We sell 19-inch racks and cabinets, and customers keep asking where to put switches, modems and routers that have no rack ears.
We need a fixed shelf, one rack unit high, that hangs on the two front posts alone, because many of these racks have no rear posts.

1. Volume is 4,000 a year, made in batches. Aim for a cost of 16 euros ex works, with mounting hardware.
2. It fits EIA-310 racks: 450 mm clear between the posts, and a 44.45 mm unit. The 9.5 mm square holes take M6 cage nuts. They are 465.1 mm apart across the rack, at 6.35 and 38.1 mm above the unit's lower boundary. Front panels are 482.6 mm wide, within 0.4 mm, and at most 43.65 mm high.
3. It takes equipment up to 440 mm wide and 450 mm deep. Tall equipment may use free units above.
4. It carries 25 kg, stationary and evenly spread, for years. Unloaded again, its rear edge returns to within 1 mm.
5. Loaded, it stays inside its own unit, as other equipment sits directly below.
6. Most sites slide equipment in from the front and want no step there. Others lay hand tools on the shelf and want them kept from rolling off at front and back. We will stock only one item for both.
7. Installers tie equipment down with cable ties up to 5 mm wide.
8. One person fits it from the front with a screwdriver, moving no neighbour. Mass is at most 4.5 kg.
9. It is used in dry indoor rooms and handled with bare hands. The equipment is cooled from front to back.
10. We are a general metalwork contractor with punching, laser cutting, folding, pressing, welding, machining, riveting and painting in house. We buy in fasteners, mouldings, castings, extrusions and plating.

The designer's answer:

## What the ears have to hold

The load is 25 kg × 9.81 = 245 N. Spread over a deck about 500 mm deep, it acts about 252 mm behind the posts and gives 62 N m. A shelf of about 4 kg adds 10 N m. Each side carries half of the total, 36 N m.

Only one unit of height is available to hold that moment. The lower screw pulls, and the ear presses on the post beside the upper screw, about 32 mm further up. The pull is 36 N m / 0.032 m = 1.1 kN. The deck is easy by comparison; the ears decide the design.

## One blank or separate brackets

| Layout | At the brief's limits | Result |
|---|---|---|
| Tray with 3 mm brackets welded outside | Flanges 446 mm over all leave 2 mm a side in the 450 mm opening | Does not fit |
| The same brackets inside | 442 − 6 = 436 mm between them | Too narrow for 440 mm equipment |
| One folded blank with its own ears | 442 mm inside, 446 mm outside | Chosen |

The single blank also needs no welded brackets, which serves the 16 euros. Its price is that the ears can be no thicker than the deck.

The side flanges fold up along the depth and act as the cantilever beams. They taper from 34 mm above the deck at the ears to 20 mm at the rear, where the moment is zero.

## Getting the moment round the ear fold

Just behind the ear, the flange works alone over a height of 31 mm. Its section modulus is 2 × 31² / 6 = 320 mm³, so 35 N m gives about 110 MPa. That is comfortable.

The ear is not. The 1.1 kN crosses about 4.5 mm from the middle of the flange to the rim of a 12 mm washer. I take the lower half of the fold, 19 mm long, as working: its modulus is 19 × 2² / 6 = 12.7 mm³. The bending stress is about 200 MPa if the flange holds the fold square, and up to 400 MPa if it does not.

| Sheet | Mass | Ear fold |
|---|---|---|
| 2 mm mild steel, yield about 210 MPa | 4 kg | Nothing in hand; a lasting droop is likely |
| 2.5 mm mild steel | 5 kg | Better, but over the 4.5 kg limit |
| 2 mm S355, yield 355 MPa | 4 kg | Chosen; well above the lower stress but not the upper, so to be tested |

The steel is ordered as S355MC to EN 10149-2, a cold-forming grade that takes the 1.6 mm inside radius.

The fold must also reach the lower screw. A flange that simply rises from the deck starts 10.6 mm above the ear's lower edge, above the whole lower slot. So its front end runs on downward as a heel, to 5 mm above that edge, and the ear fold becomes 38 mm long. A round-ended relief 2 mm wide parts the heel from the deck, so that the two folds do not tear each other.

## Keeping out of the unit below

The ears are 43 mm high, centred in the 44.45 mm unit, so their lower edges sit 0.7 mm above its boundary. The lips end 1 mm higher, because the front one bows under load. I estimate that the rear drops about 4 mm under full load, still to be tested. A level shelf would then hang some 2 mm into its neighbour. Raising the whole deck by that much more would shorten the flanges that carry it.

Instead, the ears stand 0.6° off square to the deck. The empty deck rises 508 × sin 0.6° = 5.3 mm to the rear, and the load uses up most of that. The taper now has a second job: a flange left at its full height would rise into the unit above.

The free front and rear edges get lips folded down, 8 mm in overall height. A 2 × 8 mm upright edge has a second moment of 85 mm⁴, as much as 128 mm of flat deck.

## Equipment or tools, one stock item

A clip-on fence would be a second piece to make and stock. Turning the shelf over does the same job. With the lips down, equipment slides in over a rounded edge. With the lips up, they stand 6 mm above the deck at front and rear. The slots lie symmetrically about the middle of each ear, so the same rack holes serve both ways. Turned over, the deck lies only 7 + 0.7 = 7.7 mm below the top of its unit at the front, so thicker tools need the unit above to be free.

The deck is 508 mm deep, 58 mm more than the deepest equipment, which leaves room for ties and plugs. Four 6.5 mm holes take the cable ties. Front and rear holes are 458 mm apart, so their edges just clear equipment 450 mm deep. The rest of the deck is solid: the cooling air runs front to back, and vents would only add cutting time.

## Cutting and folding 4,000 a year

A blanking tool for a part this size might cost 40,000 euros. Over two years that is 5 euros a shelf, nearly a third of the target. A laser needs no tool and cuts the rake into the blank for nothing.

| Piece | Material | Process | What it asks of the shape |
|---|---|---|---|
| Shelf | S355 sheet, 2 mm | Laser cut, deburred, six press brake strokes | One radius for all folds; narrowest webs, below the lower slot and above the upper one, 2.1 mm |
| Finish | Dark grey powder coat, 60 to 100 µm | Sprayed and baked | Holes to hang it by; room for the film in slots and between flanges |
| Screws and cage nuts, 4 each | Plated steel, M6 | Bought | Standard rack holes |
| Washers, 4 | Nylon | Bought | Flat seat round each slot |

The ears must come out of the same blank. Unfolded, their feet reach in to about 213 mm from the centreline, in front of the deck. The front lip therefore stops at 200 mm, and the deck's front corners are cut back to clear the heels.

The slots are 9.5 × 7 mm. After coating, an M6 screw has about 1.6 mm each way across the rack, which takes up the scatter of the folds.

## From flat blank to loaded shelf

1. Cut and deburr the blank.
2. Fold the front lip, then each ear, then each flange. The rear lip is still flat, so the flange tools can run out past it.
3. Fold the rear lip over a die that fits between the flanges.
4. Check slots and rake on a gauge, coat, and pack with the hardware.
5. In the rack, clip in four cage nuts, offer up the shelf, start the lower screws, then the upper ones, and tighten.

## Check against the brief

| Need | Verdict |
|---|---|
| 1. Cost | Not costed; served by one blank, no dedicated tool and a plain deck |
| 2. Rack fit | Met as drawn, width after folding to be tested: coated, up to 482.8 mm wide, 43.2 mm high and 446.2 mm over the flanges; slots on 465.1 × 31.75 mm |
| 3. Equipment | Met: 441.8 mm between coated flanges, 500 mm of flat depth. A sharp-edged box 440 mm wide rides about 0.1 mm up the fold radii |
| 4. 25 kg, return within 1 mm | To be tested; estimated set under 0.1 mm, without the creep of the nylon washers, which is still to be worked out |
| 5. Stays in its unit | To be tested. Estimated to remain: about 3 mm at the rear; 0.6 mm at the coated front lip, or 0.2 mm if the shelf hangs low in its slots |
| 6. One item for both uses | No step: met. Tools: met for rolling, but gaps of 21 to 25 mm beside the front lip can let a thin one through if it is pushed end first |
| 7. Cable ties | Met: 6.5 mm holes, about 6.3 mm coated |
| 8. Fitting and mass | Met: four screws from the front, about 4.1 kg |
| 9. Room and handling | Coat and deburred edges serve it; coat wear to be tested |

The front lip sets the height of the deck. Level with the ears' lower edges, it might touch a full-height panel below. That panel keeps 0.4 mm from the boundary; the lip, estimated to bow 1.0 mm with 0.7 mm available, would pass the boundary by 0.3 mm, and the coat adds up to 0.1 mm. A deeper lip would start nearer to it. The deck instead sits 1 mm higher on the ears, together with its lips: 0.7 + 1.0 − 1.0 leaves 0.7 mm, or 0.6 mm with the coat. Hanging on its screws, the shelf can sit 0.4 mm lower in the coated slots, which still leaves about 0.2 mm. The flanges lose 1 mm of height by it. Their own bending makes up only about 0.6 mm of the drop at the rear and grows by about a tenth, so the drop becomes 4.1 mm at most: 0.7 + 1.0 + 5.3 − 4.1 leaves about 3 mm there.

The gaps beside the front lip can stay. A tool rolls square to its length, so only one shorter than 25 mm could roll out there, and hand tools are longer. Turned over, the deck also slopes away from the front.

I accept these weak spots:
- Small areas at the relief's end and the washer's rim are likely to yield on first loading.
- 25 kg placed wholly on the rear half leaves only about 1 mm of the room below. About 40 kg, evenly spread, would bring the front lip to the next unit, or about 30 kg if the shelf hangs low in its slots, and about 50 kg would also leave a droop.
- Turned over, the loaded deck slopes about 1° down to the rear lip.
- The nylon washers protect the coat but add a little to the drop. Their creep over the years is not accepted, but open.

Release waits until a coated sample of the shelf has been loaded with 25 kg and its front lip, rear edge and return measured. It also waits for a figure for the washers' creep: 0.06 mm lost under the lower screws lowers the rear edge by 0.06 × 506 / 32 = 0.9 mm, nearly all that the brief allows. If nylon cannot keep well below that, the washers must be steel.

design.py (build123d, millimetres) builds the pieces and their assembly, and ends with product, the parts list, where each made piece names the folder of its shop programs. Its other words: bodies: what moves as one, the first standing still; order: each copy with the way it comes from, and how far; stands: false if it is held, hung or bolted down; mounted: what a wall, door or bench holds; carries: the load of its use; yearly: how many are made in a year; spec: the ratings, loads, sizes and flows of such a product; tools: tool points with their payload.

FILE: design.py
"""1U fixed cantilever rack shelf: one blank of sheet steel, folded and powder coated."""
from build123d import *


GRADE = "S355MC EN 10149-2"  # the cold-forming steel that is ordered; it folds to 0.5 T either way of the grain
MATERIAL = "structural steel S355"
T = 2.0
BEND_R = 1.6  # inside every fold, 0.8 T
FOLD = BEND_R + T  # outside radius of a fold
CORNER_R = 1.0  # small corners of the blank

# Rack face, EIA-310 19 in, 1U
WIDTH = 482.6
HEIGHT = 43.0
RACK_PITCH_X = 465.1
RACK_PITCH_Z = 31.75
SLOT_L, SLOT_W = 9.5, 7.0  # for M6 rack screws
EAR_R = 4.0

# Deck and side flanges
DEPTH = 508.0
USABLE_W = 440.0
SIDE_PLAY = 1.0  # for the coat and the scatter of the folds
INNER = USABLE_W / 2 + SIDE_PLAY  # flanges and ear folds stay inside the 450 between the posts, EIA-310
DECK_TOP = 9.0  # over the lower edges of the ears; keeps the front lip, which bows under load, in its unit
FLANGE_BASE = DECK_TOP + BEND_R  # where the flange leaves its fold
REAR_H = 29.0  # the flanges taper to this height
RAKE = 0.6  # degrees: the empty deck rises to the rear, so that the loaded one stays in its unit
HOLE_D = 6.5
HOLE_PITCH_X = 340.0
HOLE_PITCH_Y = 458.0

# Heel: the flange's front end runs on below the deck, and carries the ear's fold down to the lower screw
HEEL_Z = 5.0  # its lower edge
HEEL_L = 8.0  # from the front face
RELIEF_W = T  # the round-ended slit between heel and deck
ROOT = HEEL_L + RELIEF_W  # the fold between deck and flange begins here
APRON_L = 431.0  # the deck's front edge; its corners leave room in the blank for the heels

# Lips
LIP_H = 8.0  # overall, from the top of the deck
FRONT_LIP_L = 400.0  # leaves room in the blank for the feet of the ears
REAR_LIP_L = 438.0  # runs up to the folds of the flanges


def fold_section(leg):
    """Section of one fold: its outer corner at the origin, its leg along +u, its open end toward +v."""
    with BuildSketch() as section:
        with Locations((FOLD, FOLD)):
            Circle(FOLD)
            Circle(BEND_R, mode=Mode.SUBTRACT)
        Rectangle(FOLD, FOLD, align=Align.MIN, mode=Mode.INTERSECT)
        with Locations((FOLD, 0)):
            Rectangle(leg - FOLD, T, align=Align.MIN)
    return section.sketch


def edges_at(part, *points):
    """The edge whose middle lies nearest to each point."""
    return [min(part.edges(), key=lambda edge: (edge @ 0.5 - Vector(point)).length) for point in points]


def leaned(y, z):
    """A place on the upright ear, as (y, z) along and above the deck."""
    place = Vector(y, z).rotate(Axis.Z, -RAKE)
    return place.X, place.Y


def ear():
    """The right ear with its fold, upright."""
    with BuildPart() as part:
        with BuildSketch(Plane((INNER, 0, 0))):
            add(fold_section(WIDTH / 2 - INNER))
        extrude(amount=HEIGHT)

        # Flat foot under the heel, and the corners
        with BuildPart(mode=Mode.SUBTRACT) as step:
            with Locations((INNER, 0, 0)):
                Box(FOLD, FOLD, HEEL_Z, align=Align.MIN)
            fillet(step.edges().group_by(Axis.Z)[-1].sort_by(Axis.X)[-1], CORNER_R)
        fillet(part.edges().filter_by(Axis.Y).group_by(Axis.X)[-1], EAR_R)
        fillet(edges_at(part.part, (INNER + FOLD, T / 2, 0)), CORNER_R)

        # Rack slots, EIA-310
        with BuildSketch(Plane.XZ):
            with Locations((RACK_PITCH_X / 2, HEIGHT / 2)), GridLocations(0, RACK_PITCH_Z, 1, 2):
                SlotOverall(SLOT_L, SLOT_W)
        extrude(amount=-T, mode=Mode.SUBTRACT)
    return part.part


def make_shelf():
    """The right half is built with its deck level, then mirrored. The origin is mid-front, level with the ears' lower edges."""
    outer, rear, deck_under = INNER + T, DEPTH - FOLD, DECK_TOP - T
    with BuildPart() as shelf:
        # Deck, with its fold up to the flange
        with BuildSketch(Plane((outer, ROOT, deck_under), x_dir=(-1, 0, 0), z_dir=(0, 1, 0))):
            add(fold_section(outer))
        extrude(amount=rear - ROOT)
        with Locations((0, FOLD, deck_under)):
            Box(APRON_L / 2, ROOT - FOLD, T, align=Align.MIN)

        # Tapered flange, with its heel and the end of the relief
        with BuildSketch(Plane.YZ.offset(INNER)):
            Polygon(leaned(FOLD, HEEL_Z), (HEEL_L, HEEL_Z), (HEEL_L, FLANGE_BASE), (rear, FLANGE_BASE),
                    (rear, REAR_H), leaned(FOLD, HEIGHT), align=None)
            with Locations((HEEL_L + RELIEF_W / 2, FLANGE_BASE)):
                Circle(RELIEF_W / 2, mode=Mode.SUBTRACT)
        extrude(amount=T)

        # Ear, folded outward on a line that leans by the rake
        add(ear(), rotation=(-RAKE, 0, 0))

        # Front lip
        with BuildSketch(Plane((0, 0, DECK_TOP), x_dir=(0, 0, -1), z_dir=(1, 0, 0))):
            add(fold_section(LIP_H))
        extrude(amount=FRONT_LIP_L / 2)

        # Rear lip
        with BuildSketch(Plane((0, DEPTH, DECK_TOP), x_dir=(0, 0, -1), z_dir=(-1, 0, 0))):
            add(fold_section(LIP_H))
        extrude(amount=-REAR_LIP_L / 2)

        # Corners of the relief, the heel, the flange and the lips
        fillet(edges_at(shelf.part,
                        (APRON_L / 2, FOLD, DECK_TOP - T / 2),
                        (APRON_L / 2, ROOT, DECK_TOP - T / 2),
                        (INNER + T / 2, HEEL_L, HEEL_Z),
                        (INNER + T / 2, rear, REAR_H),
                        (FRONT_LIP_L / 2, T / 2, DECK_TOP - LIP_H),
                        (REAR_LIP_L / 2, DEPTH - T / 2, DECK_TOP - LIP_H)), CORNER_R)
        mirror(about=Plane.YZ)

        # Deck holes
        with Locations((0, DEPTH / 2, DECK_TOP)), GridLocations(HOLE_PITCH_X, HOLE_PITCH_Y, 2, 2):
            Hole(HOLE_D / 2)
    return shelf.part


if __name__ == "__main__":
    shelf = make_shelf()
    assembly = Compound(children=[
        Location((0, 0, 0), (RAKE, 0, 0)) * shelf,  # Shelf-1
    ])

RATED_KG = 25

product = {
    "name": "1U fixed cantilever rack shelf",
    "yearly": 4000,
    "pieces": {"Shelf": {"folder": "shelf", "material": MATERIAL,
                         "finish": "dark grey paint"}},
    "bodies": {"shelf": ["Shelf-1"]},
    "order": [{"put": ["Shelf-1"]}],
    "stands": False,
    "mounted": ["Shelf-1"],  # by its ears alone, on four M6 screws and cage nuts that are not drawn
    "carries": [{"on": ["Shelf-1"], "newtons": round(RATED_KG * 9.81)}],  # spread evenly over the deck
    "spec": {
        "size": [WIDTH, DEPTH, HEIGHT],
        "grams": 4000,
        "rated_kg": RATED_KG,
        "mates": [["Shelf-1", "rack 19 1U"]],
        "swap": {"pull": [0, -1, 0], "grip": "Shelf-1", "tools": True},  # the four rack screws are undone
    },
}
